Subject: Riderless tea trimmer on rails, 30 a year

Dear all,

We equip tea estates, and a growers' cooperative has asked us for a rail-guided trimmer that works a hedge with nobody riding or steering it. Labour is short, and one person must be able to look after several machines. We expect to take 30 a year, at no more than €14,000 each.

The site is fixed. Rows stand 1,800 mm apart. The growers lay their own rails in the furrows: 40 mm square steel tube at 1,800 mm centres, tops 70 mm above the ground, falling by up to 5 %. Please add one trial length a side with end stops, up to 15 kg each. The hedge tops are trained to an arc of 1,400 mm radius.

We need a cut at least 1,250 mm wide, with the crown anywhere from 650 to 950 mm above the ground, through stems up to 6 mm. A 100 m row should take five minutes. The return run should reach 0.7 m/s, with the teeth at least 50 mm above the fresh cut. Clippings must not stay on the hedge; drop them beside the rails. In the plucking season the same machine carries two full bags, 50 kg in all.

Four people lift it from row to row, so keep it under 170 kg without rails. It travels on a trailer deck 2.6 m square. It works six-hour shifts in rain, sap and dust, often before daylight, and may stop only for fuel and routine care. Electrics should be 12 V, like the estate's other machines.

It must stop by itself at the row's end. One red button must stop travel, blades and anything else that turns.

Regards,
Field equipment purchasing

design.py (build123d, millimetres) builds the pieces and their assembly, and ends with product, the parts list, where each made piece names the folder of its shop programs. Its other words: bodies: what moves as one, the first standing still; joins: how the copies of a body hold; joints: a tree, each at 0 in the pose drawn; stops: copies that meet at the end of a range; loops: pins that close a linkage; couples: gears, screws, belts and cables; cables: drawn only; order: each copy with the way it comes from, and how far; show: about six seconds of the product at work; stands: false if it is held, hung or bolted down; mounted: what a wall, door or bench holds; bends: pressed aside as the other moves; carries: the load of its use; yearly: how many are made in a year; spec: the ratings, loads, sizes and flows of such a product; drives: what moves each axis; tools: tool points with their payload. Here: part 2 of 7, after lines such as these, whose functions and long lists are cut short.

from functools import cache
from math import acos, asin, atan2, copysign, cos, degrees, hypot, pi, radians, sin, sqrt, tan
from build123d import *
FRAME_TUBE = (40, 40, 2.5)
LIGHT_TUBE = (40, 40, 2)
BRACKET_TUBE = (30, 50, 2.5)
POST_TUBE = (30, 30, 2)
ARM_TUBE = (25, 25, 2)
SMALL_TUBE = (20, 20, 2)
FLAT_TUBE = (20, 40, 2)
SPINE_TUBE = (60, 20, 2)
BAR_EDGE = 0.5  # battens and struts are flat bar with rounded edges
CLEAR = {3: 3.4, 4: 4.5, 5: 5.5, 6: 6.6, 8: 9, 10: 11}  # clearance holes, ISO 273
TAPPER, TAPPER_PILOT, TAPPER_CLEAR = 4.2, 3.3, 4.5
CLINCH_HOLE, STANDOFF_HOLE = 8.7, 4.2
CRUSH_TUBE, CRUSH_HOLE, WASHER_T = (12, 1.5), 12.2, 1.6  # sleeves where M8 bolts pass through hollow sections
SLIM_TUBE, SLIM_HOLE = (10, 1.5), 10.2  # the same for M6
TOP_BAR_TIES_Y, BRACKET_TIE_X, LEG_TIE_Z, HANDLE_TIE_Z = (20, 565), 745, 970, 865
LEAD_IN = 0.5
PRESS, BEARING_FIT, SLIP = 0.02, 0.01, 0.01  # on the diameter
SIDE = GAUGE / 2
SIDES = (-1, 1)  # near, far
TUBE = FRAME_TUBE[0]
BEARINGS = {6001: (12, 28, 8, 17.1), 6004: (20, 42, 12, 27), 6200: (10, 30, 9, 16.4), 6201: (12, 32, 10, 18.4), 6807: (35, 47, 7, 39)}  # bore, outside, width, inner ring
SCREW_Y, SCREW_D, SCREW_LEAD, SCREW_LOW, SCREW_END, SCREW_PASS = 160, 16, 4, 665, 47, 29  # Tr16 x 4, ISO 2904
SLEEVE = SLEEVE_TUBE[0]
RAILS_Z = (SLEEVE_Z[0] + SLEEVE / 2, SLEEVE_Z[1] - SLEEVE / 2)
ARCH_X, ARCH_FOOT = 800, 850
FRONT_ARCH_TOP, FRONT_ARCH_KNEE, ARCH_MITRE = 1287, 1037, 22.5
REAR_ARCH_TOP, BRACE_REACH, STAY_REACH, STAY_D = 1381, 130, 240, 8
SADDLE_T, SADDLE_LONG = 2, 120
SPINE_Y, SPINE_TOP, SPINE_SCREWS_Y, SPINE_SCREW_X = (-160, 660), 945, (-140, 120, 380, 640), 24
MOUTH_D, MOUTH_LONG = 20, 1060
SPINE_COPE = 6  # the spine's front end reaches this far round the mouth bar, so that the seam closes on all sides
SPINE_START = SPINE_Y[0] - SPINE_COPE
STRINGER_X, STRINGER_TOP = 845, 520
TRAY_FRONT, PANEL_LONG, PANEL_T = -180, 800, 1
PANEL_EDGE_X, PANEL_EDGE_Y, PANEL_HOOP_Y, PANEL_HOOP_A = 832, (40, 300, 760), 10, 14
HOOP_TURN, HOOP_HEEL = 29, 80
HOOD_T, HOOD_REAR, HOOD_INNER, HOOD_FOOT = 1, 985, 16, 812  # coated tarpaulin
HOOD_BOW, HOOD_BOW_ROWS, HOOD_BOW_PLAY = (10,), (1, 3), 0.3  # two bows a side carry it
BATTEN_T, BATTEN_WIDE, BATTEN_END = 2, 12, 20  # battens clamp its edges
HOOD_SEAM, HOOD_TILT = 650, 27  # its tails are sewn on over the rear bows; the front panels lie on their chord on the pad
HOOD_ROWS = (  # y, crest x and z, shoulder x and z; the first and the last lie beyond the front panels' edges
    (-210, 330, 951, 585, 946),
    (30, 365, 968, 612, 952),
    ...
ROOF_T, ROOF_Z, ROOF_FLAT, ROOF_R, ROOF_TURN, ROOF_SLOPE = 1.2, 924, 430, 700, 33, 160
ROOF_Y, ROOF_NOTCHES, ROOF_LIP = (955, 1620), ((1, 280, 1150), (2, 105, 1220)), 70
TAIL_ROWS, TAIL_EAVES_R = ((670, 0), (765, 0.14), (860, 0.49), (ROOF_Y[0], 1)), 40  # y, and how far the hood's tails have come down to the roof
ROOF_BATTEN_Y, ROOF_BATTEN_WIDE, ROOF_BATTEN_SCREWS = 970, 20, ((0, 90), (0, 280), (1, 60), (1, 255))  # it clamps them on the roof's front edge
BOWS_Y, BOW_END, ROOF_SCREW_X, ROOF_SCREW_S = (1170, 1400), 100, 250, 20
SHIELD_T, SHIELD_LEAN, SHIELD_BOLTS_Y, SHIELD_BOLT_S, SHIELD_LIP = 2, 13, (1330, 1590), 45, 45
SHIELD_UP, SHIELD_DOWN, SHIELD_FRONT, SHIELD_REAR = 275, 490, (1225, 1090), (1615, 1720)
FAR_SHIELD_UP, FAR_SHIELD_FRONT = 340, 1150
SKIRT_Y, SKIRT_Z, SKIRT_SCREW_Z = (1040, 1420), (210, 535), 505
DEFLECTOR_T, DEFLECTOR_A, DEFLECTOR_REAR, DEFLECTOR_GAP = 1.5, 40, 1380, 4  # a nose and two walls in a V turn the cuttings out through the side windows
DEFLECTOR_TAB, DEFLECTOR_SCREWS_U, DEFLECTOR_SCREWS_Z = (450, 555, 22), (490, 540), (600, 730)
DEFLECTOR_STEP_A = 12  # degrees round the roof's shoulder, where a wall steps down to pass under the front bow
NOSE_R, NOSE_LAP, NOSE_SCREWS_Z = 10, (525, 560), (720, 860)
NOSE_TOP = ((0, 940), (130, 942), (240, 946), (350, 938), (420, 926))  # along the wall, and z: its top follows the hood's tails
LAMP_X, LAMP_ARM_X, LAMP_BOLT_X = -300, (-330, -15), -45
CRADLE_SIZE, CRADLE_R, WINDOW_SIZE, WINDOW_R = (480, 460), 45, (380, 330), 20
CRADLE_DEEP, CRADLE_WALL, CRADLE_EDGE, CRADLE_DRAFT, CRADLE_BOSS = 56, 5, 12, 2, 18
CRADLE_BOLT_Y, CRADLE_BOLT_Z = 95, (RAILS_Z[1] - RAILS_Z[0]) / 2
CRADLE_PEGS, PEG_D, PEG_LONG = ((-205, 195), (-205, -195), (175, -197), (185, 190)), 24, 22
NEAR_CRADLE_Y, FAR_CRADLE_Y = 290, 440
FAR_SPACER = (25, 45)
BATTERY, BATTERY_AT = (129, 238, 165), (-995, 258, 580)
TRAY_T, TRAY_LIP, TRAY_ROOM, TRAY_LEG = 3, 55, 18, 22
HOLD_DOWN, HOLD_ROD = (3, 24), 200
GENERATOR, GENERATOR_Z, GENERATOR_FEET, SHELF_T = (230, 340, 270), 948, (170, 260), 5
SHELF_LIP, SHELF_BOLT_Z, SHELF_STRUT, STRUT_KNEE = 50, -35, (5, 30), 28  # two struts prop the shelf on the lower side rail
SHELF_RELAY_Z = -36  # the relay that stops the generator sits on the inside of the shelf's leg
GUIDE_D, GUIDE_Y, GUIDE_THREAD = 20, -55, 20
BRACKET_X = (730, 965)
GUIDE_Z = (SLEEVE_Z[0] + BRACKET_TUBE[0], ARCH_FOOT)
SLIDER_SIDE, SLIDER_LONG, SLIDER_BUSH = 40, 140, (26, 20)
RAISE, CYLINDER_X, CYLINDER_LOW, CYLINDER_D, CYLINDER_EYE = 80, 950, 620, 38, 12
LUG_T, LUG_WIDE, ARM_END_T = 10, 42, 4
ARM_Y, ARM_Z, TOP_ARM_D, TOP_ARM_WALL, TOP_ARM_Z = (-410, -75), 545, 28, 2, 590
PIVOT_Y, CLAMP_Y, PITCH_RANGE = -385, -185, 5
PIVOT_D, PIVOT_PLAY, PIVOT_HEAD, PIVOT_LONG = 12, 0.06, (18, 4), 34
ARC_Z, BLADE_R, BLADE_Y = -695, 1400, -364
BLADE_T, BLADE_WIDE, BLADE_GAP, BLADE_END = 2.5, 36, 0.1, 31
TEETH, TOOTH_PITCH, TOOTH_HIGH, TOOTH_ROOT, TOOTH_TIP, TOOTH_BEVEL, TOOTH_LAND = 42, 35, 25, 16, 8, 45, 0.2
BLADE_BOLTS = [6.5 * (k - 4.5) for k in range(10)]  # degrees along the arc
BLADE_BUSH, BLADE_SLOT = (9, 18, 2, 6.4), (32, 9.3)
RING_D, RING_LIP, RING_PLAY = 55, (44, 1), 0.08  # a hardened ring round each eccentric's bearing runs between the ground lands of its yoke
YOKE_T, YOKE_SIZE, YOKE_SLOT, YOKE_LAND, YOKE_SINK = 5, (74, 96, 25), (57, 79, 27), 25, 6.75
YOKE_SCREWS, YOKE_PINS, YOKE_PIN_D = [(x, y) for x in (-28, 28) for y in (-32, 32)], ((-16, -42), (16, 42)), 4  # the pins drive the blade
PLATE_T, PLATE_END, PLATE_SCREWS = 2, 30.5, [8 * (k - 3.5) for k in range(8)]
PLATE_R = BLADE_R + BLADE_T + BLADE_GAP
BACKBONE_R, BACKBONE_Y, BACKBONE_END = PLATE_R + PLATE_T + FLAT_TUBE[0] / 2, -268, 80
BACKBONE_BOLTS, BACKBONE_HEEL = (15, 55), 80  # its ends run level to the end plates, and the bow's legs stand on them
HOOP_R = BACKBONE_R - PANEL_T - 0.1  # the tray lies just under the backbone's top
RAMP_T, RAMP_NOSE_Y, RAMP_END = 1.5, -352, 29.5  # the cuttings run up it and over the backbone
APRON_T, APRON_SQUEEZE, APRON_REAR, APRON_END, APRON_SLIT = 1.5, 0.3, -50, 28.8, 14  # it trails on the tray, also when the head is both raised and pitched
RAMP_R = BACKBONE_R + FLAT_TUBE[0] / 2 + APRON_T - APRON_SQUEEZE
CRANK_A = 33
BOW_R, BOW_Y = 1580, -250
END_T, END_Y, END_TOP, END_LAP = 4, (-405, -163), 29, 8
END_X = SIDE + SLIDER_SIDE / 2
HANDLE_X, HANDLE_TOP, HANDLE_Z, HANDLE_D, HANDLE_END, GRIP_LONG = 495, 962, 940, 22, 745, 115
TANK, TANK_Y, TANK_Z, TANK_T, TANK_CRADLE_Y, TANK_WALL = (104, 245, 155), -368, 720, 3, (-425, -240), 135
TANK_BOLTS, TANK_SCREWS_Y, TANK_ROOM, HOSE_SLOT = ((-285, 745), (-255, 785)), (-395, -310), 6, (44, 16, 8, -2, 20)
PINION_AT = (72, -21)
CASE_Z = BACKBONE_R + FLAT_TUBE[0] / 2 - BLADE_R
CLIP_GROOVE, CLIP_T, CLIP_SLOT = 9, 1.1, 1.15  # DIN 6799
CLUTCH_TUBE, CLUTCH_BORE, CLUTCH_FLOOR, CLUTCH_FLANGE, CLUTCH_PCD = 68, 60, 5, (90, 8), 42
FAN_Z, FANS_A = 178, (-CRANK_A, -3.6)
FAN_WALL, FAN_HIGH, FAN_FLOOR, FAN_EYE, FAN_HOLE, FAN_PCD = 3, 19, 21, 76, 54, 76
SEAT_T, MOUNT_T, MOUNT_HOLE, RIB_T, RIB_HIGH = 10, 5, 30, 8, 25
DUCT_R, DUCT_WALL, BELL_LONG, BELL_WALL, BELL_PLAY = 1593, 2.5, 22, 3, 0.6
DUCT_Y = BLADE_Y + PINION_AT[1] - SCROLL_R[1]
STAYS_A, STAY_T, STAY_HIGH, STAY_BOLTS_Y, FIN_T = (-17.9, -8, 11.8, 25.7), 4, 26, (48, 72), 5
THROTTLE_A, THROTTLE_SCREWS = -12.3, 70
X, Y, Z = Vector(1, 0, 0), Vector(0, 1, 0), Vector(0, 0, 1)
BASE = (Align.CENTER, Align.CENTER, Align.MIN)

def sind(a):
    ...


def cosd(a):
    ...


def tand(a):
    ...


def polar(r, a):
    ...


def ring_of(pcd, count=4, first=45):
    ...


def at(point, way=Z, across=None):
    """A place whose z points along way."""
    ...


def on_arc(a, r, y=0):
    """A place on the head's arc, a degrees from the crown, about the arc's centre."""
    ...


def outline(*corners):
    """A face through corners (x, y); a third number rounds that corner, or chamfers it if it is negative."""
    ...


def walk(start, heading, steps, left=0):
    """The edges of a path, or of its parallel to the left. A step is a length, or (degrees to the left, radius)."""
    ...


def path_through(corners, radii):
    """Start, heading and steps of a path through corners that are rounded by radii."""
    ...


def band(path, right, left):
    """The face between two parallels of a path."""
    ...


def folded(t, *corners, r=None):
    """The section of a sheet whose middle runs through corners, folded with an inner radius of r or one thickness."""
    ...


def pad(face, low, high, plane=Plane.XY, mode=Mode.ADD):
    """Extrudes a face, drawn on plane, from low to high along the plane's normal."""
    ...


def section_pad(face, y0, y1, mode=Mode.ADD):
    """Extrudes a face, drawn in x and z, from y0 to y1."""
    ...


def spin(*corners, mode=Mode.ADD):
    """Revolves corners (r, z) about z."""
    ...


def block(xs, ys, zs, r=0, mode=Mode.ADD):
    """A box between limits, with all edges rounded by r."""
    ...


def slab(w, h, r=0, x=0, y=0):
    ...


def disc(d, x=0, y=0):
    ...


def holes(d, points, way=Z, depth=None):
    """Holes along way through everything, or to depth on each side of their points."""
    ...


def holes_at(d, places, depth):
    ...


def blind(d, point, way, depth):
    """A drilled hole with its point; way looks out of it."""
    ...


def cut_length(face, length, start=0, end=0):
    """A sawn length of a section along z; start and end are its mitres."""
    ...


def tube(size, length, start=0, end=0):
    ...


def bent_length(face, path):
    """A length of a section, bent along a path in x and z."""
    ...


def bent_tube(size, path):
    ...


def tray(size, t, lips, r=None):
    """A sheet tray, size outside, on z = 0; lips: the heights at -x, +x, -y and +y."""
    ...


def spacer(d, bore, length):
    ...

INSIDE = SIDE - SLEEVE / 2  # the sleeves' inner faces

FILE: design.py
def make_rear_arch_bar():
    with BuildPart() as p:
        tube(FRAME_TUBE, 2 * ARCH_X)
        holes(CRUSH_HOLE, [(0, 0, ARCH_X + x) for x in (LAMP_X, LAMP_BOLT_X)], X)
    return p.part


def make_arch_brace():
    with BuildPart() as p:
        tube(ARM_TUBE, BRACE_REACH / sind(45), 45, -45)
    return p.part


def make_arch_stay():
    with BuildPart() as p:
        cut_length(disc(STAY_D), STAY_REACH / sind(45), 45, -45)
    return p.part


def make_post_saddle():
    x, high = (TUBE + SADDLE_T) / 2, TUBE - 4
    with BuildPart() as p:
        pad(folded(SADDLE_T, (-x, high), (-x, -SADDLE_T / 2), (x, -SADDLE_T / 2), (x, high)), -SADDLE_LONG / 2, SADDLE_LONG / 2, Plane.YZ)
    return p.part


def make_front_hanger():
    with BuildPart() as p:
        tube(POST_TUBE, FRONT_ARCH_TOP - TUBE - SADDLE_T - SPINE_TOP)
    return p.part


def make_rear_hanger():
    with BuildPart() as p:
        tube(POST_TUBE, REAR_ARCH_TOP - TUBE - SPINE_TOP)
    return p.part


def make_spine():
    with BuildPart() as p:
        tube(SPINE_TUBE, SPINE_Y[1] - SPINE_START)
        holes(MOUTH_D, [(0, 0, SPINE_COPE - MOUTH_D / 2)], X)
        holes(TAPPER_PILOT, [(s * SPINE_SCREW_X, -SPINE_TUBE[1] / 2, y - SPINE_START) for s in SIDES for y in SPINE_SCREWS_Y], Y, 4)
    return p.part


def make_mouth_bar():
    with BuildPart() as p:
        tube((MOUTH_D, 2), MOUTH_LONG)
    return p.part


def make_stringer_stub():
    with BuildPart() as p:
        tube(FRAME_TUBE, INSIDE - STRINGER_X)
    return p.part


PANELS_Y = (TRAY_FRONT, TRAY_FRONT + PANEL_LONG)
HOOPS_Y = (TRAY_FRONT + FLAT_TUBE[1] / 2, PANELS_Y[1], PANELS_Y[1] + PANEL_LONG - FLAT_TUBE[1] / 2)
EDGE_SCREWS_Y = [y + e for y in PANELS_Y for e in PANEL_EDGE_Y]
HOOD_SCREWS_Y = [y for y in EDGE_SCREWS_Y if y < HOOD_REAR]
HOOP_LOW = STRINGER_TOP - FLAT_TUBE[0] / 2


def make_stringer():
    with BuildPart() as p:
        tube(LIGHT_TUBE, 2 * PANEL_LONG)
        holes(TAPPER_PILOT, [(PANEL_EDGE_X - STRINGER_X + TUBE / 2, s * TUBE / 2, y - TRAY_FRONT) for y in EDGE_SCREWS_Y for s in SIDES], Y, 4)
    return p.part


def hoop_path(half):
    """The hoops' centre line about its crown, out to half on each side."""
    slope = (HOOP_R + ARC_Z - HOOP_LOW - (HOOP_R + HOOP_HEEL) * (1 - cosd(HOOP_TURN))) / sind(HOOP_TURN)
    ledge = half - (HOOP_R + HOOP_HEEL) * sind(HOOP_TURN) - slope * cosd(HOOP_TURN)
    heel = (HOOP_TURN, HOOP_HEEL)
    return (-half, HOOP_LOW - ARC_Z - HOOP_R), 0, (ledge, heel, slope, (-2 * HOOP_TURN, HOOP_R), slope, heel, ledge)


HOOP_PATH = hoop_path(STRINGER_X - TUBE)
CROWN = Pos(0, 0, -HOOP_R)


def make_hoop():
    with BuildPart() as p:
        bent_tube(FLAT_TUBE, HOOP_PATH)
        holes_at(TAPPER_PILOT, [CROWN * on_arc(s * PANEL_HOOP_A, HOOP_R + FLAT_TUBE[0] / 2, e * PANEL_HOOP_Y) for s in SIDES for e in SIDES], 4)
    return p.part


def make_tray_panel():
    top = FLAT_TUBE[0] / 2
    with BuildPart() as p:
        section_pad(band(hoop_path(STRINGER_X), top, top + PANEL_T), 0, PANEL_LONG)
        holes(TAPPER_CLEAR, [(s * PANEL_EDGE_X, y, 0) for s in SIDES for y in PANEL_EDGE_Y])
        holes_at(TAPPER_CLEAR, [CROWN * on_arc(s * PANEL_HOOP_A, HOOP_R + top, y) for s in SIDES for y in (PANEL_HOOP_Y, PANEL_LONG - PANEL_HOOP_Y)], 4)
    return p.part


HOOD_Z = STRINGER_TOP + PANEL_T


HOOD_RADII = (300, 700, 110, 10)


def hood_corners(row, middle_z=SPINE_TOP):
    """The hood's underside at one row, from the middle of the machine to beyond its flange."""
    _, crest_x, crest_z, shoulder_x, shoulder_z = row
    return [(x, z - HOOD_Z) for x, z in ((-10, middle_z), (80, middle_z), (crest_x, crest_z), (shoulder_x, shoulder_z), (HOOD_FOOT, HOOD_Z), (STRINGER_X + 20, HOOD_Z))]


def hood_path(row):
    return path_through(hood_corners(row), HOOD_RADII)


def hood(side):
    chord = (cosd(HOOD_TILT), 0, -sind(HOOD_TILT))
    with BuildPart() as p:
        loft([Plane.XZ.offset(-row[0]) * band(hood_path(row), 0, HOOD_T) for row in HOOD_ROWS])
        split(bisect_by=Plane((HOOD_INNER, 0, SPINE_TOP - HOOD_Z), z_dir=chord), keep=Keep.TOP)
        split(bisect_by=Plane((STRINGER_X, 0, HOOD_T), z_dir=chord), keep=Keep.BOTTOM)
        holes(TAPPER_CLEAR, [(PANEL_EDGE_X, y, 0) for y in HOOD_SCREWS_Y] + [(SPINE_SCREW_X, y, SPINE_TOP - HOOD_Z) for y in SPINE_SCREWS_Y], depth=6)
        block((0, SIDE), (TRAY_FRONT, HOOD_SEAM), (-10, SPINE_TOP), mode=Mode.INTERSECT)
        if side < 0:
            mirror(about=Plane.YZ, mode=Mode.REPLACE)
    return p.part


def make_near_hood():
    return hood(-1)


def make_far_hood():
    return hood(1)


def tail_path(share):
    """A tail's underside, on its way from the rear bow (0) down to the roof (1)."""
    r, top, turn = ROOF_R + ROOF_T, ROOF_Z + ROOF_T, degrees(ROOF_NOTCHES[0][1] / ROOF_R)
    reach = r * tand(turn / 2)
    out, down = polar(reach + TAIL_EAVES_R, turn)
    roof = hood_corners((ROOF_Y[0], ROOF_FLAT + reach, top, ROOF_FLAT + reach + out, top - down), top)
    mix = lambda a, b: [u * (1 - share) + v * share for u, v in zip(a, b)]
    corners = [mix(a, b) for a, b in zip(hood_corners(HOOD_ROWS[HOOD_BOW_ROWS[1]]), roof)]
    start, heading, steps = path_through(corners, mix(HOOD_RADII, (HOOD_RADII[0], r, TAIL_EAVES_R, HOOD_RADII[3])))
    if share == 1:  # on the roof, the hollow beside the spine has run out flat
        steps[:3] = steps[0] - 1, 2, steps[2] - 1
    return start, heading, steps


def tail_shape(section, front, rear):
    """It runs straight over the spine's end, comes down, and lies on the roof; section gives the face on a path."""
    loft([Plane.XZ.offset(-y) * section(tail_path(share)) for y, share in TAIL_ROWS])
    section_pad(section(tail_path(0)), front, TAIL_ROWS[0][0])
    section_pad(section(tail_path(1)), ROOF_Y[0], rear)


def hood_tail(side):
    with BuildPart() as p:
        tail_shape(lambda path: band(path, 0, HOOD_T), HOOD_SEAM, HOOD_REAR)
        block((0, STRINGER_X), (0, ROOF_Y[1]), (-10, SPINE_TOP), mode=Mode.INTERSECT)
        holes(TAPPER_CLEAR, [(PANEL_EDGE_X, y, 0) for y in HOOD_SCREWS_Y], depth=6)
        holes_at(CLEAR[5], [Pos(0, 0, ROOF_Z - HOOD_Z) * q for q in ROOF_BATTEN_HOLES], 4)
        if side < 0:
            mirror(about=Plane.YZ, mode=Mode.REPLACE)
    return p.part


def make_near_hood_tail():
    return hood_tail(-1)


def make_far_hood_tail():
    return hood_tail(1)


def hood_bow_path(number):
    """The centre line of a bow under the hood, from the spine's side down to the tray's ledge."""
    (x, z), heading, (first, *steps, last, _, _) = hood_path(HOOD_ROWS[HOOD_BOW_ROWS[number]])
    r, start = HOOD_BOW[0] / 2, SPINE_TUBE[0] / 2
    inside = [(s[0], s[1] + copysign(r, s[0])) if isinstance(s, tuple) else s for s in steps]
    foot = walk((start, z - r), heading, (first + x - start, *inside, last))[-1]
    more = (r * (foot % 1).X + HOOD_BOW_PLAY - (foot @ 1).Y) / (foot % 1).Y
    return (start, z - r), heading, (first + x - start, *inside, last + more)


def hood_bow(number):
    with BuildPart() as p:
        bent_tube(HOOD_BOW, hood_bow_path(number))
    return p.part


def make_front_hood_bow():
    return hood_bow(0)


def make_rear_hood_bow():
    return hood_bow(1)


def batten(screws):
    with BuildPart() as p:
        section_pad(slab(BATTEN_WIDE, BATTEN_T, BAR_EDGE, 0, BATTEN_T / 2), screws[0] - BATTEN_END, screws[-1] + BATTEN_END)
        holes(TAPPER_CLEAR, [(0, y, 0) for y in screws])
    return p.part


def make_edge_batten():
    return batten(HOOD_SCREWS_Y)


def make_spine_batten():
    return batten(SPINE_SCREWS_Y)


ROOF_FOLD = (90 - SHIELD_LEAN - ROOF_TURN, 10)
ROOF_HALF = (ROOF_FLAT, (-ROOF_TURN, ROOF_R), ROOF_SLOPE, (-ROOF_FOLD[0], ROOF_FOLD[1]), ROOF_LIP)
ROOF_EDGES = walk((0, 0), 0, ROOF_HALF, ROOF_T)  # the top of the far half


def on_roof(side, edge, along, y):
    """A place on the roof's outer face, along one of its straights or arcs; z looks out of it."""
    share = along / ROOF_EDGES[edge].length
    p, t = ROOF_EDGES[edge] @ share, ROOF_EDGES[edge] % share
    return at((side * p.X, y, p.Y), (-side * t.Y, 0, t.X), Y)


def roof_screws(y):
    return [on_roof(s, edge, along, y) for s in SIDES for edge, along in ((0, ROOF_SCREW_X), (2, ROOF_SCREW_S))]


ROOF_BATTEN_HOLES = [on_roof(s, edge, along, ROOF_BATTEN_Y) for s in SIDES for edge, along in ROOF_BATTEN_SCREWS]
ROOF_BATTEN_TURN, ROOF_BATTEN_R = degrees((ROOF_BATTEN_SCREWS[-1][1] + BATTEN_END) / ROOF_R), ROOF_R + ROOF_T + HOOD_T + BATTEN_T / 2
ROOF_BATTEN_START = (-ROOF_FLAT - ROOF_BATTEN_R * sind(ROOF_BATTEN_TURN), ROOF_BATTEN_R * cosd(ROOF_BATTEN_TURN) - ROOF_R)
ROOF_BATTEN_PATH = (ROOF_BATTEN_START, ROOF_BATTEN_TURN, ((-ROOF_BATTEN_TURN, ROOF_BATTEN_R), 2 * ROOF_FLAT, (-ROOF_BATTEN_TURN, ROOF_BATTEN_R)))


def make_roof_batten():
    with BuildPart() as p:
        bent_length(slab(BATTEN_T, ROOF_BATTEN_WIDE, BAR_EDGE, 0, ROOF_BATTEN_Y), ROOF_BATTEN_PATH)
        holes_at(CLEAR[5], ROOF_BATTEN_HOLES, 6)
    return p.part


DEFLECTOR_LONG = (STRINGER_X - DEFLECTOR_T / 2) / cosd(DEFLECTOR_A)
DEFLECTOR = Pos(0, DEFLECTOR_REAR - DEFLECTOR_LONG * sind(DEFLECTOR_A), 0) * Rot(0, 0, DEFLECTOR_A)  # the far wall: x runs along it
NOSE = Pos(0, -DEFLECTOR_T / cosd(DEFLECTOR_A), 0) * DEFLECTOR  # the nose laps over the walls, so that no edge faces the cuttings
DEFLECTOR_SCREWS = [(NOSE * Pos(u, DEFLECTOR_TAB[2] - 9, 0)).position for u in DEFLECTOR_SCREWS_U]
NOSE_SCREWS, NOSE_FRONT = [(NOSE * Pos(sum(NOSE_LAP) / 2, -DEFLECTOR_T / 2, z)).position for z in NOSE_SCREWS_Z], Vector(*polar(1, DEFLECTOR_A - 90))


def make_roof():
    with BuildPart() as p:
        section_pad(band(((0, 0), 0, ROOF_HALF), 0, ROOF_T), *ROOF_Y)
        for edge, along, y in ROOF_NOTCHES:  # the wing begins behind the discharge window, its lip behind the shield's flange
            with Locations(on_roof(1, edge, along, y)):
                Box(ROOF_R, ROOF_R, ROOF_R, align=(Align.MAX, Align.MAX, Align.CENTER), mode=Mode.SUBTRACT)
        mirror(about=Plane.YZ)
        holes_at(TAPPER_CLEAR, [q for y in BOWS_Y for q in roof_screws(y)], 4)
        holes(TAPPER_CLEAR, [(s * q.X, q.Y, 0) for s in SIDES for q in DEFLECTOR_SCREWS], depth=4)
        holes_at(CLEAR[5], ROOF_BATTEN_HOLES, 4)
        holes_at(CLEAR[6], [on_roof(s, 4, SHIELD_BOLT_S, y) for s in SIDES for y in SHIELD_BOLTS_Y], 4)
    return p.part


BOW_MID = ROOF_R - SMALL_TUBE[0] / 2
ROOF_BOW_PATH = (
    (-ROOF_FLAT - BOW_MID * sind(ROOF_TURN) - BOW_END * cosd(ROOF_TURN), BOW_MID * cosd(ROOF_TURN) - ROOF_R - BOW_END * sind(ROOF_TURN)),
    ROOF_TURN,
    (BOW_END, (-ROOF_TURN, BOW_MID), 2 * ROOF_FLAT, (-ROOF_TURN, BOW_MID), BOW_END),
)
UPRIGHT_X = STRINGER_X + SMALL_TUBE[0] / 2
UPRIGHT_TOP = ROOF_Z - ROOF_R + (ROOF_R - SMALL_TUBE[0]) / cosd(ROOF_TURN) - (UPRIGHT_X - ROOF_FLAT) * tand(ROOF_TURN)


def make_roof_bow():
    with BuildPart() as p:
        bent_tube(SMALL_TUBE, ROOF_BOW_PATH)
        holes_at(TAPPER_PILOT, roof_screws(0), 5)
    return p.part


def make_upright():
    low = STRINGER_TOP - TUBE
    with BuildPart() as p:
        tube(SMALL_TUBE, UPRIGHT_TOP - low, end=-ROOF_TURN)
        holes(TAPPER_PILOT, [(SMALL_TUBE[0] / 2, 0, SKIRT_SCREW_Z - low)] + [(-SMALL_TUBE[0] / 2, 0, z - low) for z in DEFLECTOR_SCREWS_Z], X, 4)
    return p.part


DEFLECTOR_LOW_R = HOOP_R + FLAT_TUBE[0] / 2 + PANEL_T + DEFLECTOR_GAP


def under_roof(r, first, last):
    """Three points of a wall's upper edge, from first to last degrees round the roof's shoulder."""
    return [((ROOF_FLAT + r * sind(a)) / cosd(DEFLECTOR_A), ROOF_Z - ROOF_R + r * cosd(a)) for a in (first, (first + last) / 2, last)]


def over_tray(first, last):
    """Three points of a wall's lower edge, from first to last along it."""
    return [(u, ARC_Z + sqrt(DEFLECTOR_LOW_R ** 2 - (u * cosd(DEFLECTOR_A)) ** 2)) for u in (first, (first + last) / 2, last)]


def make_deflector_nose():
    """A V with a round tip, between the tray and the hood's tails; a tab on each wing lies under the roof."""
    t, (first, last, wide), start, end = DEFLECTOR_T, DEFLECTOR_TAB, NOSE_R * tand(DEFLECTOR_A), NOSE_LAP[1]
    low, tip, top = over_tray(start, end), NOSE_TOP[0][1], ROOF_Z - 3 * t
    corners = [low[2], (end, top), (first - 15, top), *NOSE_TOP[:0:-1], (start, tip), low[0]]
    with BuildPart() as p:
        pad(Face(Wire([Edge.make_three_point_arc(*low), *Wire.make_polygon(corners, close=False).edges()])), -t / 2, t / 2, Plane(NOSE * Plane.XZ.location))
        pad(folded(t, (0, top - t), (0, ROOF_Z - t / 2), (wide, ROOF_Z - t / 2)), first, last, Plane(NOSE * Plane.YZ.location))
        holes(TAPPER_PILOT, [(q.X, q.Y, ROOF_Z) for q in DEFLECTOR_SCREWS], depth=2 * t)
        holes(TAPPER_CLEAR, NOSE_SCREWS, NOSE_FRONT, 2 * t)
        mirror(about=Plane.YZ)
        pad(band(((start, 0), 180, ((-2 * DEFLECTOR_A, NOSE_R),)), -t / 2, t / 2), low[0][1], tip, Plane(NOSE))
    return p.part


def deflector(side):
    """A wall between tray and roof. It begins behind the nose's wing, passes under the front bow, and its tail lies on the rear upright."""
    t, start, turn, bow_r = DEFLECTOR_T, NOSE_LAP[0], 90 - DEFLECTOR_A, ROOF_R - SMALL_TUBE[0] - DEFLECTOR_GAP
    end, ledge = DEFLECTOR_LONG - 1.5 * t * tand(turn / 2), HOOD_Z + 1.5 * DEFLECTOR_GAP
    low = over_tray(start, DEFLECTOR_LOW_R * sind(HOOP_TURN) / cosd(DEFLECTOR_A))
    high, front = under_roof(bow_r, ROOF_TURN, DEFLECTOR_STEP_A), under_roof(ROOF_R - DEFLECTOR_GAP, DEFLECTOR_STEP_A, 0)
    heel, eaves = low[2][0] + (low[2][1] - ledge) / tand(HOOP_TURN) / cosd(DEFLECTOR_A), high[0][1] - (end - high[0][0]) * cosd(DEFLECTOR_A) * tand(ROOF_TURN)
    edges = [
        Edge.make_three_point_arc(*low), *Wire.make_polygon([low[2], (heel, ledge), (end, ledge), (end, eaves), high[0]], close=False).edges(),
        Edge.make_three_point_arc(*high), Edge.make_line(high[2], front[0]), Edge.make_three_point_arc(*front), *Wire.make_polygon([front[2], (start, front[2][1]), low[0]], close=False).edges(),
    ]
    with BuildPart() as p:
        pad(Face(Wire(edges)), -t / 2, t / 2, Plane(DEFLECTOR * Plane.XZ.location))
        pad(band(((end, 0), 0, ((turn, 1.5 * t), BOWS_Y[1] - DEFLECTOR_REAR + SMALL_TUBE[0] / 2)), -t / 2, t / 2), ledge + 10, eaves - 10, Plane(DEFLECTOR))
        holes(TAPPER_PILOT, NOSE_SCREWS, NOSE_FRONT, 3 * t)
        holes(TAPPER_CLEAR, [(STRINGER_X, BOWS_Y[1], z) for z in DEFLECTOR_SCREWS_Z], X, 2 * t)
        if side < 0:
            mirror(about=Plane.YZ, mode=Mode.REPLACE)
    return p.part


def make_near_deflector():
    return deflector(-1)


def make_far_deflector():
    return deflector(1)


def make_skirt():
    with BuildPart() as p:
        pad(slab(SKIRT_Y[1] - SKIRT_Y[0], SKIRT_Z[1] - SKIRT_Z[0], 8), -SHIELD_T / 2, SHIELD_T / 2)
        holes(TAPPER_CLEAR, [(y - sum(SKIRT_Y) / 2, SKIRT_SCREW_Z - sum(SKIRT_Z) / 2, 0) for y in BOWS_Y])
    return p.part


def make_near_shield():
    """Flat on the roof's lip: x runs to the rear, y down the lip, z outward. Its front edge is folded."""
    top, low = Vector(SHIELD_FRONT[0], -SHIELD_UP + 55), Vector(SHIELD_FRONT[1], SHIELD_DOWN)
    edge = Plane(top, x_dir=Z.cross(low - top), z_dir=low - top)
    with BuildPart() as p:
        pad(outline((top.X, top.Y), (1480, -SHIELD_UP + 40), (SHIELD_REAR[0], -SHIELD_UP, 6), (SHIELD_REAR[1], SHIELD_DOWN, 10), (low.X, low.Y)), 0, SHIELD_T)
        pad(band(((0, 0), 0, ((50, 8), SHIELD_LIP)), 0, SHIELD_T).mirror(Plane.XZ).translate((0, SHIELD_T * edge.y_dir.Z, 0)), 0, (low - top).length, edge)
        holes(CLEAR[6], [(y, SHIELD_BOLT_S, 0) for y in SHIELD_BOLTS_Y])
    return p.part


def make_far_shield():
    with BuildPart() as p:
        pad(outline((FAR_SHIELD_FRONT, FAR_SHIELD_UP, 8), (SHIELD_REAR[0], FAR_SHIELD_UP - 15, 8), (SHIELD_REAR[1], -SHIELD_DOWN, 10), (SHIELD_FRONT[1], -SHIELD_DOWN, 10)), 0, SHIELD_T)
        holes(CLEAR[6], [(y, -SHIELD_BOLT_S, 0) for y in SHIELD_BOLTS_Y])
    return p.part


def make_lamp_arm():
    with BuildPart() as p:
        tube(ARM_TUBE, LAMP_ARM_X[1] - LAMP_ARM_X[0])
        holes(CRUSH_HOLE, [(0, 0, x - LAMP_ARM_X[0]) for x in (LAMP_X, LAMP_BOLT_X)], X)
    return p.part


CRADLE_BOLTS = [(s * CRADLE_BOLT_Y, e * CRADLE_BOLT_Z) for e in SIDES for s in SIDES]


def cradle_ring(inset, low, high, edge):
    """The cradle's frame as a solid ring, drawn in by inset, with draft from z = 0 and rounded top edges."""
    lean = lambda z: inset + z * tand(CRADLE_DRAFT)
    with BuildPart() as p:
        extrude(Plane.XY.offset(low) * slab(CRADLE_SIZE[0] - 2 * lean(low), CRADLE_SIZE[1] - 2 * lean(low), CRADLE_R - lean(low)), high - low, taper=CRADLE_DRAFT)
        extrude(Plane.XY.offset(high) * slab(WINDOW_SIZE[0] + 2 * lean(high), WINDOW_SIZE[1] + 2 * lean(high), WINDOW_R + lean(high)), low - high, taper=CRADLE_DRAFT, mode=Mode.SUBTRACT)
        fillet(p.edges().group_by(Axis.Z)[-1], edge)
    return p.part


def cradle_casting():
    """A ring of channel section, open at the back, with four bolt bosses and four pegs."""
    with BuildPart() as p:
        add(cradle_ring(0, 0, CRADLE_DEEP, CRADLE_EDGE))
        add(cradle_ring(CRADLE_WALL, -1, CRADLE_DEEP - CRADLE_WALL, CRADLE_EDGE - CRADLE_WALL), mode=Mode.SUBTRACT)
        high = CRADLE_DEEP - CRADLE_WALL / 2
        with Locations(*CRADLE_BOLTS):
            Cone(CRADLE_BOSS / 2, CRADLE_BOSS / 2 + high * tand(CRADLE_DRAFT), high, align=BASE)
        for x, y in CRADLE_PEGS:
            with Locations((x, y, high)):
                add(Solid.revolve(Plane.XZ * outline((0, 0), (PEG_D / 2 + 3, 0), (PEG_D / 2 + 3, CRADLE_WALL / 2), (PEG_D / 2, CRADLE_WALL / 2, 3), (PEG_D / 2 - 1, PEG_LONG, 5), (0, PEG_LONG)), 360, Axis.Z))
    return p.part


def make_cradle():
    with BuildPart() as p:
        add(cradle_casting())
        holes(CLEAR[8], [(x, y, 0) for x, y in CRADLE_BOLTS])
    return p.part


def make_cradle_spacer():
    with BuildPart() as p:
        spacer(FAR_SPACER[0], CLEAR[8], FAR_SPACER[1])
    return p.part


BATTERY_TRAY = (BATTERY[0] + 4 * TRAY_T + 2, BATTERY[1] + 2 * TRAY_ROOM + 4 * TRAY_T)
HOLD_ROD_Y = BATTERY[1] / 2 + TRAY_ROOM / 2


def make_battery_tray():
    """About the battery's foot; its leg hangs behind the lower side rail."""
    leg, low = -INSIDE - BATTERY_AT[0] + TRAY_T / 2, RAILS_Z[0] - TRAY_LEG - BATTERY_AT[2] + TRAY_T
    half = BATTERY_TRAY[1] / 2 - 2 * TRAY_T
    with BuildPart() as p:
        tray(BATTERY_TRAY, TRAY_T, (TRAY_LIP, 0, TRAY_LIP, TRAY_LIP))
        section_pad(folded(TRAY_T, (BATTERY_TRAY[0] / 2, TRAY_T / 2), (leg, TRAY_T / 2), (leg, low)), -half + TRAY_T, half + 20)
        block((BATTERY_TRAY[0] / 2, BATTERY_TRAY[0] / 2 + TRAY_T), (half - TRAY_T, half + 20), (0, TRAY_T), mode=Mode.SUBTRACT)  # bend relief
        holes(CLEAR[8], [(leg, NEAR_CRADLE_Y + s * CRADLE_BOLT_Y - BATTERY_AT[1], low + TRAY_LEG) for s in SIDES], X, TRAY_T)
        holes(SCREW_PASS, [(-SIDE - BATTERY_AT[0], SCREW_Y - BATTERY_AT[1], 0)])
        holes(CLEAR[6], [(0, s * HOLD_ROD_Y, 0) for s in SIDES])
    return p.part


def make_hold_down():
    with BuildPart() as p:
        pad(slab(HOLD_DOWN[1], 2 * HOLD_ROD_Y + HOLD_DOWN[1], 8), 0, HOLD_DOWN[0])
        holes(CLEAR[6], [(0, s * HOLD_ROD_Y, 0) for s in SIDES])
    return p.part


FAR_CRADLE_X = SIDE + SLEEVE / 2 + FAR_SPACER[1] + SHELF_T
GENERATOR_X = FAR_CRADLE_X + 5 + GENERATOR[0] / 2
SHELF_LIP_X = GENERATOR_X + GENERATOR[0] / 2 + 5
GENERATOR_SCREWS = [(s * GENERATOR_FEET[0] / 2, e * GENERATOR_FEET[1] / 2) for s in SIDES for e in SIDES]


def make_generator_shelf():
    leg, lip, low = FAR_CRADLE_X - SHELF_T / 2 - GENERATOR_X, SHELF_LIP_X + SHELF_T / 2 - GENERATOR_X, RAILS_Z[1] - TRAY_LEG - GENERATOR_Z
    with BuildPart() as p:
        section_pad(folded(SHELF_T, (leg, low), (leg, -SHELF_T / 2), (lip, -SHELF_T / 2), (lip, -SHELF_LIP), r=1.5 * SHELF_T), -GENERATOR[1] / 2, GENERATOR[1] / 2)
        holes(CLEAR[8], [(x, s * CRADLE_BOLT_Y, z) for x, z in ((leg, low + TRAY_LEG), (lip, SHELF_BOLT_Z)) for s in SIDES], X, SHELF_T)
        holes(CLEAR[6], [(x, y, 0) for x, y in GENERATOR_SCREWS])
        holes(CLEAR[6], [(leg, s * THROTTLE_SCREWS / 2, SHELF_RELAY_Z) for s in SIDES], X, SHELF_T)
    return p.part


STRUT_OUT, STRUT_TOP = SHELF_LIP_X - SIDE - SLEEVE / 2 - SHELF_STRUT[0] / 2, GENERATOR_Z + SHELF_BOLT_Z - RAILS_Z[0]


def strut_path():
    t, wide = SHELF_STRUT
    return path_through(((t / 2, -wide / 2), (t / 2, STRUT_KNEE), (STRUT_OUT, STRUT_TOP - STRUT_KNEE), (STRUT_OUT, STRUT_TOP + wide / 2)), [2 * t] * 2)


def make_shelf_strut():
    """About its lower bolt, on the side rail's outer face."""
    t, wide = SHELF_STRUT
    with BuildPart() as p:
        bent_length(slab(t, wide, BAR_EDGE), strut_path())
        holes(CLEAR[8], [(t / 2, 0, 0), (STRUT_OUT, 0, STRUT_TOP)], X, t)
    return p.part


# Head arms

BRACKET_Y = -(SLEEVE + BRACKET_TUBE[1]) / 2
CYLINDER_Y = ARM_Y[1] - CYLINDER_EYE / 2

CYLINDER_TOP = ARCH_FOOT + BRACKET_TUBE[0] / 2
ARM_X = END_X + ARM_TUBE[0] / 2
TOP_ARM_X = END_X + TOP_ARM_D / 2 + 5


def make_top_bracket():
    with BuildPart() as p:
        tube(BRACKET_TUBE, BRACKET_X[1] - BRACKET_X[0])
        holes(CRUSH_HOLE, [(0, GUIDE_Y - BRACKET_Y, SIDE - BRACKET_X[0])], X)
        holes(SLIM_HOLE, [(0, 0, CYLINDER_X - BRACKET_X[0])], Y)
        holes(TAPPER_PILOT, [(0, 0, BRACKET_TIE_X - BRACKET_X[0])], X)
    return p.part


def make_low_bracket():
    with BuildPart() as p:
        tube(BRACKET_TUBE, SLEEVE)
        holes(CRUSH_HOLE, [(0, GUIDE_Y - BRACKET_Y, SLEEVE / 2)], X)
    return p.part


def make_guide_rod():
    length = GUIDE_Z[1] - GUIDE_Z[0]
    with BuildPart() as p:
        spin((0, 0), (GUIDE_D / 2, 0, -1), (GUIDE_D / 2, length, -1), (0, length))
        blind(8, (0, 0, 0), -Z, GUIDE_THREAD)
        blind(8, (0, 0, length), Z, GUIDE_THREAD)
    return p.part


def make_slider():
    with BuildPart() as p:
        cut_length(slab(SLIDER_SIDE, SLIDER_SIDE), SLIDER_LONG)
        holes(SLIDER_BUSH[0], [(0, 0, 0)])
        holes(6, [(0, -SLIDER_SIDE / 2, SLIDER_LONG / 2)], Y, SLIDER_SIDE / 2)
    return p.part


def make_arm_lug():
    low, top = -ARM_TUBE[0] / 2 - 8, CYLINDER_LOW - ARM_Z + 12
    with BuildPart() as p:
        pad(outline((0, low), (LUG_WIDE - 8, low, 6), (LUG_WIDE, top - 24, 20), (LUG_WIDE, top, 11), (0, top)), -LUG_T / 2, LUG_T / 2)
        holes(CLEAR[6], [(CYLINDER_X - END_X, CYLINDER_LOW - ARM_Z, 0)])
    return p.part


def make_lower_arm():
    with BuildPart() as p:
        cut_length(slab(*ARM_TUBE[:2]), ARM_Y[1] - ARM_Y[0])  # solid, for the clamp's stud
        holes(PIVOT_D, [(0, 0, PIVOT_Y - ARM_Y[0])], X)
        holes(10, [(0, 0, CLAMP_Y - ARM_Y[0])], X)
    return p.part


def make_upper_arm():
    with BuildPart() as p:
        tube((TOP_ARM_D, TOP_ARM_WALL), ARM_Y[1] - ARM_Y[0])
    return p.part


def make_arm_end():
    wide, low, top = 2 * (TOP_ARM_X - END_X), -ARM_TUBE[0] / 2 - 3, TOP_ARM_Z - ARM_Z + TOP_ARM_X - END_X
    with BuildPart() as p:
        pad(outline((0, low, 3), (wide, low, 3), (wide, top, wide / 2), (0, top, wide / 2)), -ARM_END_T / 2, ARM_END_T / 2)
        holes(8, [(wide / 2, TOP_ARM_Z - ARM_Z, 0)])
    return p.part


PIVOT_GROOVE = ARM_TUBE[0] + END_T + 0.2


def make_pitch_pin():
    r, head = (PIVOT_D - PIVOT_PLAY) / 2, PIVOT_HEAD[0] / 2
    with BuildPart() as p:
        spin((0, -PIVOT_LONG), (r, -PIVOT_LONG, -LEAD_IN), (r, 0), (head, 0), (head, PIVOT_HEAD[1], -LEAD_IN), (0, PIVOT_HEAD[1]))
        spin((CLIP_GROOVE / 2, -PIVOT_GROOVE), (head, -PIVOT_GROOVE), (head, -PIVOT_GROOVE - CLIP_SLOT), (CLIP_GROOVE / 2, -PIVOT_GROOVE - CLIP_SLOT), mode=Mode.SUBTRACT)
    return p.part


# Head frame

BACKBONE_DROP = (BACKBONE_R + BACKBONE_HEEL) * (1 - cosd(CRANK_A)) + BACKBONE_END * sind(CRANK_A)
BACKBONE_FOOT = (END_X - END_T - (BACKBONE_R + BACKBONE_HEEL) * sind(CRANK_A) - BACKBONE_END * cosd(CRANK_A), (CRANK_A, BACKBONE_HEEL), BACKBONE_END)
BACKBONE_PATH = ((END_T - END_X, -BACKBONE_DROP), 0, (*BACKBONE_FOOT, (-2 * CRANK_A, BACKBONE_R), *BACKBONE_FOOT[::-1]))


def backbone_bolts(r):
    return [on_arc(-CRANK_A, r) * Pos(-s, 0, 0) for s in BACKBONE_BOLTS]


def make_backbone():
    crown = Pos(0, 0, -BACKBONE_R)
    with BuildPart() as p:
        bent_tube(FLAT_TUBE, BACKBONE_PATH)
        holes_at(CRUSH_HOLE, [crown * q for q in backbone_bolts(BACKBONE_R)], FLAT_TUBE[0])
        holes_at(SLIM_HOLE, [crown * on_arc(a, BACKBONE_R) for a in PLATE_SCREWS], FLAT_TUBE[0])
    return p.part


BOW_X, BOW_LOW = END_X - END_T - POST_TUBE[0] / 2, ARC_Z + BACKBONE_R - BACKBONE_DROP + FLAT_TUBE[0] / 2
BOW_KNEE = (BOW_X - BOW_R * sind(CRANK_A - 2) - 60 * cosd(CRANK_A - 2)) / (1 - sind(CRANK_A - 2))
BOW_LEG = ARC_Z + (BOW_R - BOW_KNEE) * cosd(CRANK_A - 2) - 60 * sind(CRANK_A - 2) - BOW_LOW
BOW_PATH = ((-BOW_X, BOW_LOW - ARC_Z - BOW_R), 90, (BOW_LEG, (CRANK_A - 92, BOW_KNEE), 60, (4 - 2 * CRANK_A, BOW_R), 60, (CRANK_A - 92, BOW_KNEE), BOW_LEG))
BOW_FRONT = BOW_Y - POST_TUBE[1] / 2
THROTTLE_HOLES = [on_arc(THROTTLE_A, BOW_R) * at((s * THROTTLE_SCREWS / 2, 0, 0), -Y) for s in SIDES]


def make_head_bow():
    with BuildPart() as p:
        bent_tube(POST_TUBE, BOW_PATH)
        holes_at(SLIM_HOLE, [Pos(0, 0, -BOW_R) * q for q in THROTTLE_HOLES], POST_TUBE[1])
    return p.part


HEAD_STRUT_RUN = Vector(0, BOW_Y - BACKBONE_Y, sqrt((BOW_R - POST_TUBE[0] / 2) ** 2 - (POST_TUBE[0] / 2) ** 2) - BLADE_R - CASE_Z)
HEAD_STRUT_LEAN = HEAD_STRUT_RUN.get_angle(Z)


def make_head_strut():
    with BuildPart() as p:
        tube(POST_TUBE, HEAD_STRUT_RUN.length, HEAD_STRUT_LEAN, HEAD_STRUT_LEAN)
    return p.part


def end_plate(top_edge):
    """About the pitch pin; it closes the backbone's end and lies on the bow's leg."""
    y0, y1, low = END_Y[0] - PIVOT_Y, END_Y[1] - PIVOT_Y, BOW_LOW - FLAT_TUBE[0] - END_LAP - ARM_Z
    front, rear = BACKBONE_Y - FLAT_TUBE[1] / 2 - END_LAP - PIVOT_Y, BOW_Y + POST_TUBE[1] / 2 + END_LAP - PIVOT_Y
    pad(outline((front, low, 10), (rear, low, 10), (y1, -45, 15), *top_edge, (y0, -25, 15)), -END_T / 2, END_T / 2, Plane.YZ)
    holes(PIVOT_D, [(0, 0, 0)], X, END_T)
    with BuildSketch(Plane.YZ) as slot:
        SlotArc(Edge.make_three_point_arc(*[polar(CLAMP_Y - PIVOT_Y, s * PITCH_RANGE) for s in (-1, 0, 1)]), 10.6)
    extrude(slot.sketch, END_T, both=True, mode=Mode.SUBTRACT)


def make_near_end_plate():
    with BuildPart() as p:
        end_plate(((END_Y[1] - PIVOT_Y, END_TOP + 4, 10), (110, END_TOP + 4, 10), (80, 18, 10), (END_Y[0] - PIVOT_Y, 18, 15)))
    return p.part


def make_far_end_plate():
    top = TANK_BOLTS[1][1] + 18 - ARM_Z
    with BuildPart() as p:
        end_plate(((END_Y[1] - PIVOT_Y, END_TOP + 4, 10), (170, END_TOP + 25, 10), (150, top, 12), (82, top, 12), (60, 18, 10), (END_Y[0] - PIVOT_Y, 18, 15)))
        holes(CLEAR[6], [(0, y - PIVOT_Y, z - ARM_Z) for y, z in TANK_BOLTS], X)
    return p.part


HANDLE_A = degrees(asin(HANDLE_X / (BOW_R + POST_TUBE[0] / 2)))
HANDLE_LOW = ARC_Z + (BOW_R + POST_TUBE[0] / 2) * cosd(HANDLE_A)


def make_handle_post():
    with BuildPart() as p:
        tube(FRAME_TUBE, HANDLE_TOP - HANDLE_LOW, -HANDLE_A)
        holes(HANDLE_D, [(0, 0, HANDLE_Z - HANDLE_LOW)], X)
        holes(TAPPER_PILOT, [(TUBE / 2, 0, HANDLE_TIE_Z - HANDLE_LOW)], X, 4)
    return p.part


def make_handle():
    with BuildPart() as p:
        cut_length(disc(HANDLE_D), HANDLE_END - HANDLE_X + TUBE / 2)
    return p.part


def make_duct_stay():
    """From the bow's front face forward along x to the duct's fin; y is radial, from the duct's centre line."""
    reach, drop = BOW_FRONT - DUCT_Y, BOW_R - DUCT_R
    tip = reach - STAY_BOLTS_Y[0] + 10
    with BuildPart() as p:
        pad(outline((0, drop - STAY_HIGH / 2), (tip, -STAY_HIGH / 2, 8), (tip, STAY_HIGH / 2, 8), (reach / 2, STAY_HIGH / 2, 60), (0, drop + STAY_HIGH / 2)), 0, STAY_T)
        holes(CLEAR[5], [(reach - y, 0, 0) for y in STAY_BOLTS_Y])
    return p.part


MOUNT_REACH = BOW_FRONT - BLADE_Y - PINION_AT[1]


def make_fan_mount():
    rear, half = MOUNT_REACH - MOUNT_T / 2, CLUTCH_FLANGE[0] / 2
    with BuildPart() as p:
        pad(folded(MOUNT_T, (-half, -MOUNT_T / 2), (rear, -MOUNT_T / 2), (rear, 40), r=6.5), -half, half, Plane.YZ)
        pad(outline((-half, -half, half), (half, -half, half), (half, 2 * rear), (-half, 2 * rear)), -20, 60, mode=Mode.INTERSECT)
        holes(MOUNT_HOLE, [(0, 0, 0)])
        holes(CLEAR[5], [(x, y, 0) for x, y in ring_of(FAN_PCD)])
    return p.part


def make_fan_rib():
    """Under the fan's mount, with x to the rear; it reaches up to the underside of the bow."""
    top = sqrt((BOW_R - POST_TUBE[0] / 2) ** 2 - (PINION_AT[0] + RIB_T / 2) ** 2) - BLADE_R - FAN_Z + FAN_FLOOR + SEAT_T + MOUNT_T
    tip, rear = MOUNT_HOLE / 2 + 5, MOUNT_REACH + POST_TUBE[1] - 5
    with BuildPart() as p:
        pad(outline((tip, 0), (tip, -8, 4), (rear, -RIB_HIGH - 8, 25), (rear, top), (MOUNT_REACH, top), (MOUNT_REACH, 0)), -RIB_T / 2, RIB_T / 2)
    return p.part


def make_fan_seat():
    with BuildPart() as p:
        pad(disc(CLUTCH_FLANGE[0]), 0, SEAT_T)
        holes(CLUTCH_BORE + 0.5, [(0, 0, 0)])
        holes(CLEAR[5], [(x, y, 0) for x, y in ring_of(FAN_PCD)])
    return p.part


TANK_X = END_X - END_T - TANK_T - TANK_ROOM - TANK[0] / 2


def make_tank_cradle():
    x = TANK[0] / 2 + TANK_ROOM + TANK_T / 2
    with BuildPart() as p:
        section_pad(folded(TANK_T, (-x, TANK_WALL), (-x, -TANK_T / 2), (x, -TANK_T / 2), (x, TANK_WALL - 45)), TANK_CRADLE_Y[0] - TANK_Y, TANK_CRADLE_Y[1] - TANK_Y)
        holes(CLINCH_HOLE, [(x, y - TANK_Y, z - TANK_Z) for y, z in TANK_BOLTS], X, TANK_T)
        pad(slab(*HOSE_SLOT), -x - TANK_T, TANK_T - x, Plane.YZ, Mode.SUBTRACT)
        holes(CLEAR[6], [(0, y - TANK_Y, 0) for y in TANK_SCREWS_Y])
    return p.part


# Cutter

def arc_band(r, t, a0, a1):
    """The section of a rolled plate from r to r + t, about the blades' crown."""
    return band(((r * sind(a0), r * cosd(a0) - BLADE_R), -a0, ((a0 - a1, r),)), 0, t)


BLADE_CROWN = Pos(0, 0, -BLADE_R)


def make_guide_plate():
    with BuildPart() as p:
        section_pad(arc_band(PLATE_R, PLATE_T, -PLATE_END, PLATE_END), -BLADE_WIDE / 2, BACKBONE_Y + FLAT_TUBE[1] / 2 - BLADE_Y)
        holes_at(CLEAR[6], [BLADE_CROWN * on_arc(a, PLATE_R) for a in BLADE_BOLTS], 5)
        holes_at(CLEAR[6], [BLADE_CROWN * on_arc(a, PLATE_R, BACKBONE_Y - BLADE_Y) for a in PLATE_SCREWS], 5)
    return p.part


RAMP_FOOT, RAMP_KNEE = (RAMP_NOSE_Y - BACKBONE_Y, PLATE_R + PLATE_T - RAMP_R), -FLAT_TUBE[1] / 2 - 1
RAMP_SECTION = (RAMP_FOOT, (RAMP_KNEE, 0), (FLAT_TUBE[1] / 2, 0), (FLAT_TUBE[1] / 2, RAMP_T), (RAMP_KNEE, RAMP_T), (RAMP_FOOT[0], RAMP_FOOT[1] + RAMP_T))  # y, and outward


def make_ramp():
    """A folded strip, rolled to the arc; about the middle of its flange's underside."""
    crown = Pos(0, 0, -RAMP_R)
    with BuildPart() as p:
        revolve(crown * on_arc(-RAMP_END, RAMP_R) * Plane.YZ.location * outline(*RAMP_SECTION), Axis(crown.position, Y), 2 * RAMP_END)
        holes_at(CLEAR[6], [crown * on_arc(a, RAMP_R) for a in PLATE_SCREWS], 5)
    return p.part


APRON_R = BACKBONE_R + FLAT_TUBE[0] / 2


def make_apron():
    """Its front lies between backbone and ramp; two slits pass the tray's screws."""
    slit = 2 * (APRON_REAR - TRAY_FRONT + APRON_SLIT)
    with BuildPart() as p:
        section_pad(arc_band(APRON_R, APRON_T, -APRON_END, APRON_END), -FLAT_TUBE[1] / 2, APRON_REAR - BACKBONE_Y)
        holes_at(SLIM_HOLE, [BLADE_CROWN * on_arc(a, APRON_R) for a in PLATE_SCREWS], 5)
        for s in SIDES:
            pad(slab(APRON_SLIT, slit, APRON_SLIT / 2), -5, 5, Plane(BLADE_CROWN * on_arc(s * PANEL_HOOP_A, APRON_R, APRON_REAR - BACKBONE_Y)), Mode.SUBTRACT)
    return p.part


def teeth_angles(side):
    """Degrees along the arc; the upper blade (side 1) and the lower one stand half a pitch apart."""
    return [degrees((k - (TEETH - 1) / 2 + side / 4) * TOOTH_PITCH / BLADE_R) for k in range(TEETH)]


TOOTH_FLANKS = [[(s * w / 2, -BLADE_WIDE / 2 - h) for w, h in ((TOOTH_ROOT, 0), (TOOTH_TIP, TOOTH_HIGH))[::-s]] for s in SIDES]


def tooth_bevels(side):
    """A plane across each flank, with z along its cutting edge and x into the tooth, and the edge's length; the bevel stops short of the root."""
    for (a, b), start in zip(TOOTH_FLANKS, (1, -1)):
        ahead = (Vector(b) - Vector(a)).normalized()
        yield Plane(Vector(*a, side * TOOTH_LAND) + ahead * start, x_dir=Z.cross(ahead), z_dir=ahead), (Vector(b) - Vector(a)).length


def blade(side):
    """A rolled blade, toothed along its front, with its yoke's eye at the near end. The teeth are bevelled away from the other blade."""
    r = BLADE_R + side * (BLADE_GAP + BLADE_T) / 2 - BLADE_T / 2
    face_r, front = BLADE_R + side * BLADE_GAP / 2, -BLADE_WIDE / 2
    eye = Plane(BLADE_CROWN * on_arc(-CRANK_A, BLADE_R))
    with BuildPart() as tooth:
        pad(outline(*TOOTH_FLANKS[0], *TOOTH_FLANKS[1], (0, front + 5)), -5, 5)
        for plane, length in tooth_bevels(side):
            pad(outline((-1, -side * tand(TOOTH_BEVEL)), (3, side * 3 * tand(TOOTH_BEVEL)), (-1, side * 6)), 0, length, plane, Mode.SUBTRACT)
    with BuildPart() as p:
        section_pad(arc_band(r - 2, BLADE_T + 4, -CRANK_A, BLADE_END), front, -front)
        pad(slab(*YOKE_SIZE), -10, 10, eye)
        add([BLADE_CROWN * on_arc(a, face_r) * tooth.part for a in teeth_angles(side)])
        section_pad(arc_band(r, BLADE_T, -CRANK_A - 2, BLADE_END + 1), -YOKE_SIZE[1], YOKE_SIZE[1], Mode.INTERSECT)
        pad(slab(*YOKE_SLOT), -10, 10, eye, Mode.SUBTRACT)
        holes_at(YOKE_PIN_D, [BLADE_CROWN * q for q in yoke_screws(side, YOKE_PINS)], 2 * BLADE_T)
        add([Solid.extrude(BLADE_CROWN * on_arc(a, r - 2) * slab(*BLADE_SLOT, BLADE_SLOT[1] / 2), (7 * sind(a), 0, 7 * cosd(a))) for a in BLADE_BOLTS], mode=Mode.SUBTRACT)
        sink = outline((0, 0.5), (YOKE_SINK / 2 + 0.5, 0.5), (CLEAR[3] / 2, (CLEAR[3] - YOKE_SINK) / 2), (CLEAR[3] / 2, -2 * BLADE_T), (0, -2 * BLADE_T))
        add([BLADE_CROWN * q * Solid.revolve(Plane.YZ * sink, 360, Axis.Z) for q in yoke_screws(side)], mode=Mode.SUBTRACT)
    return p.part


def yoke_screws(side, points=YOKE_SCREWS):
    """On a blade's running face, looking at the other blade."""
    return [on_arc(-CRANK_A, BLADE_R) * Pos(x, y, side * (BLADE_GAP / 2 + 0.1) - x * x / 2 / BLADE_R) * Rot(90 + side * 90, 0, 0) for x, y in points]


def make_upper_blade():
    return blade(1)


def make_lower_blade():
    return blade(-1)


LAND_X = (RING_D + RING_PLAY) / 2


def make_yoke(stock=0):
    """The ring runs on two lands, which stand proud of the slot and of the blade's eye."""
    with BuildPart() as p:
        pad(slab(*YOKE_SIZE), -10, 10)
        pad(slab(*YOKE_SLOT), -10, 10, mode=Mode.SUBTRACT)
        for s in SIDES:
            block(sorted((s * (LAND_X - stock), s * (LAND_X + 3))), (-YOKE_LAND / 2, YOKE_LAND / 2), (-10, 10))
        section_pad(arc_band(BLADE_R, YOKE_T, -2, 2), -YOKE_SIZE[1], YOKE_SIZE[1], Mode.INTERSECT)
        holes(3, [(x, y, 0) for x, y in YOKE_SCREWS])
        holes(YOKE_PIN_D, [(x, y, 0) for x, y in YOKE_PINS])
    return p.part


BUSH_SHANK = 2 * BLADE_T + 2.5 * BLADE_GAP


def make_blade_bush():
    shank, flange, t, bore = BLADE_BUSH
    with BuildPart() as p:
        spin((bore / 2, -t), (flange / 2, -t, -0.3), (flange / 2, 0), (shank / 2, 0), (shank / 2, BUSH_SHANK, -0.3), (bore / 2, BUSH_SHANK))
    return p.part


SEAT_D, SEAT_DEEP = BEARINGS[6001][1] - BEARING_FIT, BEARINGS[6001][2]
PINION_SEAT_D = BEARINGS[6001][1] + SLIP  # the lower bearing is pressed on the pinion first, and its standing outer ring slides into the case
